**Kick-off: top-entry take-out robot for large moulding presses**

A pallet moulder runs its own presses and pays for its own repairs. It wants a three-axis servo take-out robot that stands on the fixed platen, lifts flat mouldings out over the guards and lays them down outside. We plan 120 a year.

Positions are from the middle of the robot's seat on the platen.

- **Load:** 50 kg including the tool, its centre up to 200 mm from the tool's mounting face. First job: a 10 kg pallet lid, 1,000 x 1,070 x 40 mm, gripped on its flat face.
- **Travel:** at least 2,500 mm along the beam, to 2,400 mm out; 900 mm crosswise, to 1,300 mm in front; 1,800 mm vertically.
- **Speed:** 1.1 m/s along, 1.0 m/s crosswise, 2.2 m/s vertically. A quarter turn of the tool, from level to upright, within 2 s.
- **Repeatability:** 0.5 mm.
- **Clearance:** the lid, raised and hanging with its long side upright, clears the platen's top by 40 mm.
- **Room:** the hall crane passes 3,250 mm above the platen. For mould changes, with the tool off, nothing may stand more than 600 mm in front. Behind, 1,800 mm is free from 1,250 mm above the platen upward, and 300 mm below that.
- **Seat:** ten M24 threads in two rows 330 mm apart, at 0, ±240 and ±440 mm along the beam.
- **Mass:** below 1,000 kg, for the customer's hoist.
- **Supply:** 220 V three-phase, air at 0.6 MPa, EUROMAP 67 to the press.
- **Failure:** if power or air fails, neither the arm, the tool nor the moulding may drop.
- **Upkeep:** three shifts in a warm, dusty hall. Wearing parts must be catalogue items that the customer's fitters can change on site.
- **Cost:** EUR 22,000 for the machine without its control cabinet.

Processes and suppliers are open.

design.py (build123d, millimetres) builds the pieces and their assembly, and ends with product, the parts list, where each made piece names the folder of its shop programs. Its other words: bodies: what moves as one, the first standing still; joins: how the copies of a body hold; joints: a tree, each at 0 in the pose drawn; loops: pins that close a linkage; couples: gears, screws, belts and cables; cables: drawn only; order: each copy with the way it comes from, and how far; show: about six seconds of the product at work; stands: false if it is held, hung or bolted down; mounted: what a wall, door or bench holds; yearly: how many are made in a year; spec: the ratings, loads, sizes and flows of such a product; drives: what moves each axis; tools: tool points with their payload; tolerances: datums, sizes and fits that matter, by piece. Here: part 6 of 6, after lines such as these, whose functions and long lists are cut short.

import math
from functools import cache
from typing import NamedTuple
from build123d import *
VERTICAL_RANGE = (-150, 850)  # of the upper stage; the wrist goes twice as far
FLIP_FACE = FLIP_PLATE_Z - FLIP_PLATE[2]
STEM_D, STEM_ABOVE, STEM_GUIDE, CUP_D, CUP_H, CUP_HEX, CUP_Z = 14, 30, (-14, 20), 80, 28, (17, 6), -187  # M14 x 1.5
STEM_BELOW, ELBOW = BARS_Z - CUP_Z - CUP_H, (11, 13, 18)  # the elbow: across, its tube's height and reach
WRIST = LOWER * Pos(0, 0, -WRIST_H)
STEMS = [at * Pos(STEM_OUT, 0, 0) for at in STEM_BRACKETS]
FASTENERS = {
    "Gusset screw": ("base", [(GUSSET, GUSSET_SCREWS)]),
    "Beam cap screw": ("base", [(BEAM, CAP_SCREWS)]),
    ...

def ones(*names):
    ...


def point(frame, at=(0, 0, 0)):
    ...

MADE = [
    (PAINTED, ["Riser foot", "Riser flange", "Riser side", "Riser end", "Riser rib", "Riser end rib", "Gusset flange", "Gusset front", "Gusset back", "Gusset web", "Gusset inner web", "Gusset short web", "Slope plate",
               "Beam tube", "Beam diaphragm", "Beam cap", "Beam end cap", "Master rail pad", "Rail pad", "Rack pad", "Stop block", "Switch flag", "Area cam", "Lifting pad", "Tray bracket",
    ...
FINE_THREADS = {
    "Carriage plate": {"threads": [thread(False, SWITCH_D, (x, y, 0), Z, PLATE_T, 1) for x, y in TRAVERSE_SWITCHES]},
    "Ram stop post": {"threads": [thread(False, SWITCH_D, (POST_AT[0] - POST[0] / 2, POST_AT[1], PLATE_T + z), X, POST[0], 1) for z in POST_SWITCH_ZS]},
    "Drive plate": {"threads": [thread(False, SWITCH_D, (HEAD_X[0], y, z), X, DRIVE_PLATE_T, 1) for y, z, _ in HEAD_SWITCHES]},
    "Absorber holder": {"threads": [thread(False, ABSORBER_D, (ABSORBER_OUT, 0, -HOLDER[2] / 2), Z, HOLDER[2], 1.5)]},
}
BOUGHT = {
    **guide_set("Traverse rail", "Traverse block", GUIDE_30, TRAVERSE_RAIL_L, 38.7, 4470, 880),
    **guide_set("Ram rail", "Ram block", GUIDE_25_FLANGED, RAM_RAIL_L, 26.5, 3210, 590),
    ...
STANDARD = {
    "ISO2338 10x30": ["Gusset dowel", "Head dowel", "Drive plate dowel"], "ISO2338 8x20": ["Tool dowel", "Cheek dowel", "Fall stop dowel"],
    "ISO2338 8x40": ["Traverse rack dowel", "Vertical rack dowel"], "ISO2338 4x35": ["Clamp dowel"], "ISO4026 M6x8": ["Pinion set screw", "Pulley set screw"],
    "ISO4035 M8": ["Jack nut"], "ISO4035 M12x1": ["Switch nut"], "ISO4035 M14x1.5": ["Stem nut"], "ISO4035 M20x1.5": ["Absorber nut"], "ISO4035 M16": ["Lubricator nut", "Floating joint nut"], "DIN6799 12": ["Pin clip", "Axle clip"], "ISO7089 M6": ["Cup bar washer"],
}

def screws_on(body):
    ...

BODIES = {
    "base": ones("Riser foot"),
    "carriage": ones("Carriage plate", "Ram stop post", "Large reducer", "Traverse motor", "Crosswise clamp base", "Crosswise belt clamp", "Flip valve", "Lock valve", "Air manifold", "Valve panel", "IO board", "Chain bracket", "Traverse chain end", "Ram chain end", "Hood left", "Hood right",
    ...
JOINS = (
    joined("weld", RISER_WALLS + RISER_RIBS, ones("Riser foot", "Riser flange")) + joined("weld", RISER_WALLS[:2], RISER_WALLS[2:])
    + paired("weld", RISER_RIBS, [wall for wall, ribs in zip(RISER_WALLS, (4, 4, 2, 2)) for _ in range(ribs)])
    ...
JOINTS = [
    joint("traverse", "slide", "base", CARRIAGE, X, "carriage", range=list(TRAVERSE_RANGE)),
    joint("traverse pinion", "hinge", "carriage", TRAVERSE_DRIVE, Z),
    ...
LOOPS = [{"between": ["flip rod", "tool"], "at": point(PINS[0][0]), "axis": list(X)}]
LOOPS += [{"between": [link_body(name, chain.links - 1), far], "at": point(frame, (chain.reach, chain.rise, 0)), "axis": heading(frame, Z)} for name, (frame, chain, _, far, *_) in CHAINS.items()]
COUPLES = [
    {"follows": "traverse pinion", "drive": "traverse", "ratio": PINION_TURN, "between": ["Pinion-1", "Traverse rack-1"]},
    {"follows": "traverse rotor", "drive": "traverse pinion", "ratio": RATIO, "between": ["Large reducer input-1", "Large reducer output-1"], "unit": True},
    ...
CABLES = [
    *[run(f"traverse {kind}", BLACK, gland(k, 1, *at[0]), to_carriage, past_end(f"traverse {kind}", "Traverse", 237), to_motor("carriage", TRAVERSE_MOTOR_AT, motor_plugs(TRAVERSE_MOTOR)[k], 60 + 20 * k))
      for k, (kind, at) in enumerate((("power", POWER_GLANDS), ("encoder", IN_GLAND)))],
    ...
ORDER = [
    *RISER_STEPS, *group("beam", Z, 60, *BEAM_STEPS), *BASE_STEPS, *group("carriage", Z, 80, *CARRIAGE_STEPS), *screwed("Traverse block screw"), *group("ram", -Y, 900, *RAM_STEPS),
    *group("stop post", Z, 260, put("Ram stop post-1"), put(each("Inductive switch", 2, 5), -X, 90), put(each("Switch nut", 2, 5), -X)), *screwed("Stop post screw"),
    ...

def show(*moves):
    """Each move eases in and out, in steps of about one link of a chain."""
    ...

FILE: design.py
product = {
    "name": "Ram-type servo take-out robot for large injection moulding machines",
    "yearly": 120,
    "pieces": {
        **{name: {"folder": name.lower().replace(" ", "_"), **kind, **FINE_THREADS.get(name, {})} for kind, names in MADE for name in names},
        **BOUGHT,
        **{name: {"bought": standard} for standard, names in STANDARD.items() for name in names},
        **{name: {"bought": "{0.kind} M{0.d}x{0.length}".format(patterns[0][1])} for name, (_, patterns) in FASTENERS.items()},
    },
    "bodies": {body: names + screws_on(body) for body, names in BODIES.items()},
    "joins": JOINS,
    "joints": JOINTS,
    "couples": COUPLES,
    "loops": LOOPS,
    "drives": [
        {"joint": "traverse", "by": ones("Traverse motor", "Traverse rotor"), "rated": 1300, "peak": 3900, "speed": 1100},
        {"joint": "crosswise", "by": ones("Crosswise motor", "Crosswise rotor"), "rated": 710, "peak": 2140, "speed": 1000},
        {"joint": "vertical", "by": ones("Vertical motor", "Vertical rotor"), "rated": 2590, "peak": 7770, "speed": 1100, "brake": True},
        {"joint": "flip", "by": ones("Flip cylinder", "Flip rod"), "rated": 189, "peak": 205, "speed": 60},
        {"joint": "lock", "by": ones("Lock cylinder", "Lock pin"), "rated": 60, "peak": 230, "speed": 200},
    ],
    "tools": [{"on": "Flip plate-1", "at": point(WRIST, (0, 0, FLIP_FACE)), "payload_kg": 50}],
    "cables": CABLES,
    "order": ORDER,
    # One cycle: up, over the guard with the tool level, down into the open mould with it upright, pick, and the same way back to the table.
    "show": show(({"vertical": VERTICAL_RANGE[1]}, 1.3), ({"traverse": -2300, "crosswise": 200}, 3.3), ({"flip": -90}, 1.5), ({"vertical": 0}, 1.3), ({"crosswise": -100}, 0.6), ({"crosswise": 450}, 0.9),
                 ({"vertical": VERTICAL_RANGE[1], "crosswise": 200}, 1.3), ({"flip": 0}, 1.5), ({"traverse": 0, "crosswise": 0}, 3.3), ({"vertical": 0}, 1.3)),
    "stands": False,
    "mounted": ones("Riser foot"),
    # The dowel holes of each pair are reamed together once it is aligned; the programs ream each piece alone, to the same places
    "tolerances": {"together": [["Riser flange", "Gusset flange"], ["Ram flange", "Head plate"], ["Head plate", "Drive plate"], ["Wrist block", "Left cheek"], ["Wrist block", "Right cheek"], ["Lower stage", "Fall stop"],
                                ["Lower stage", "Lower clamp base"], ["Lower clamp base", "Lower belt clamp"]]},
    "spec": {
        "grams": 820000,
        "volts": 220,
        "watts": 5250,  # the three motors together
        # Through one of the sixteen cups; the 0.6 bar is a vacuum at the outlet, not a pressure at the inlet
        "flows": [{"of": "air", "bar": 0.6, "in": point(STEMS[0], (0, 0, -STEM_BELOW - CUP_H + 3)), "out": point(STEMS[0], (3 - ELBOW[2], 0, STEM_ABOVE + ELBOW[1])), "bore": 2.5}],
    },
}
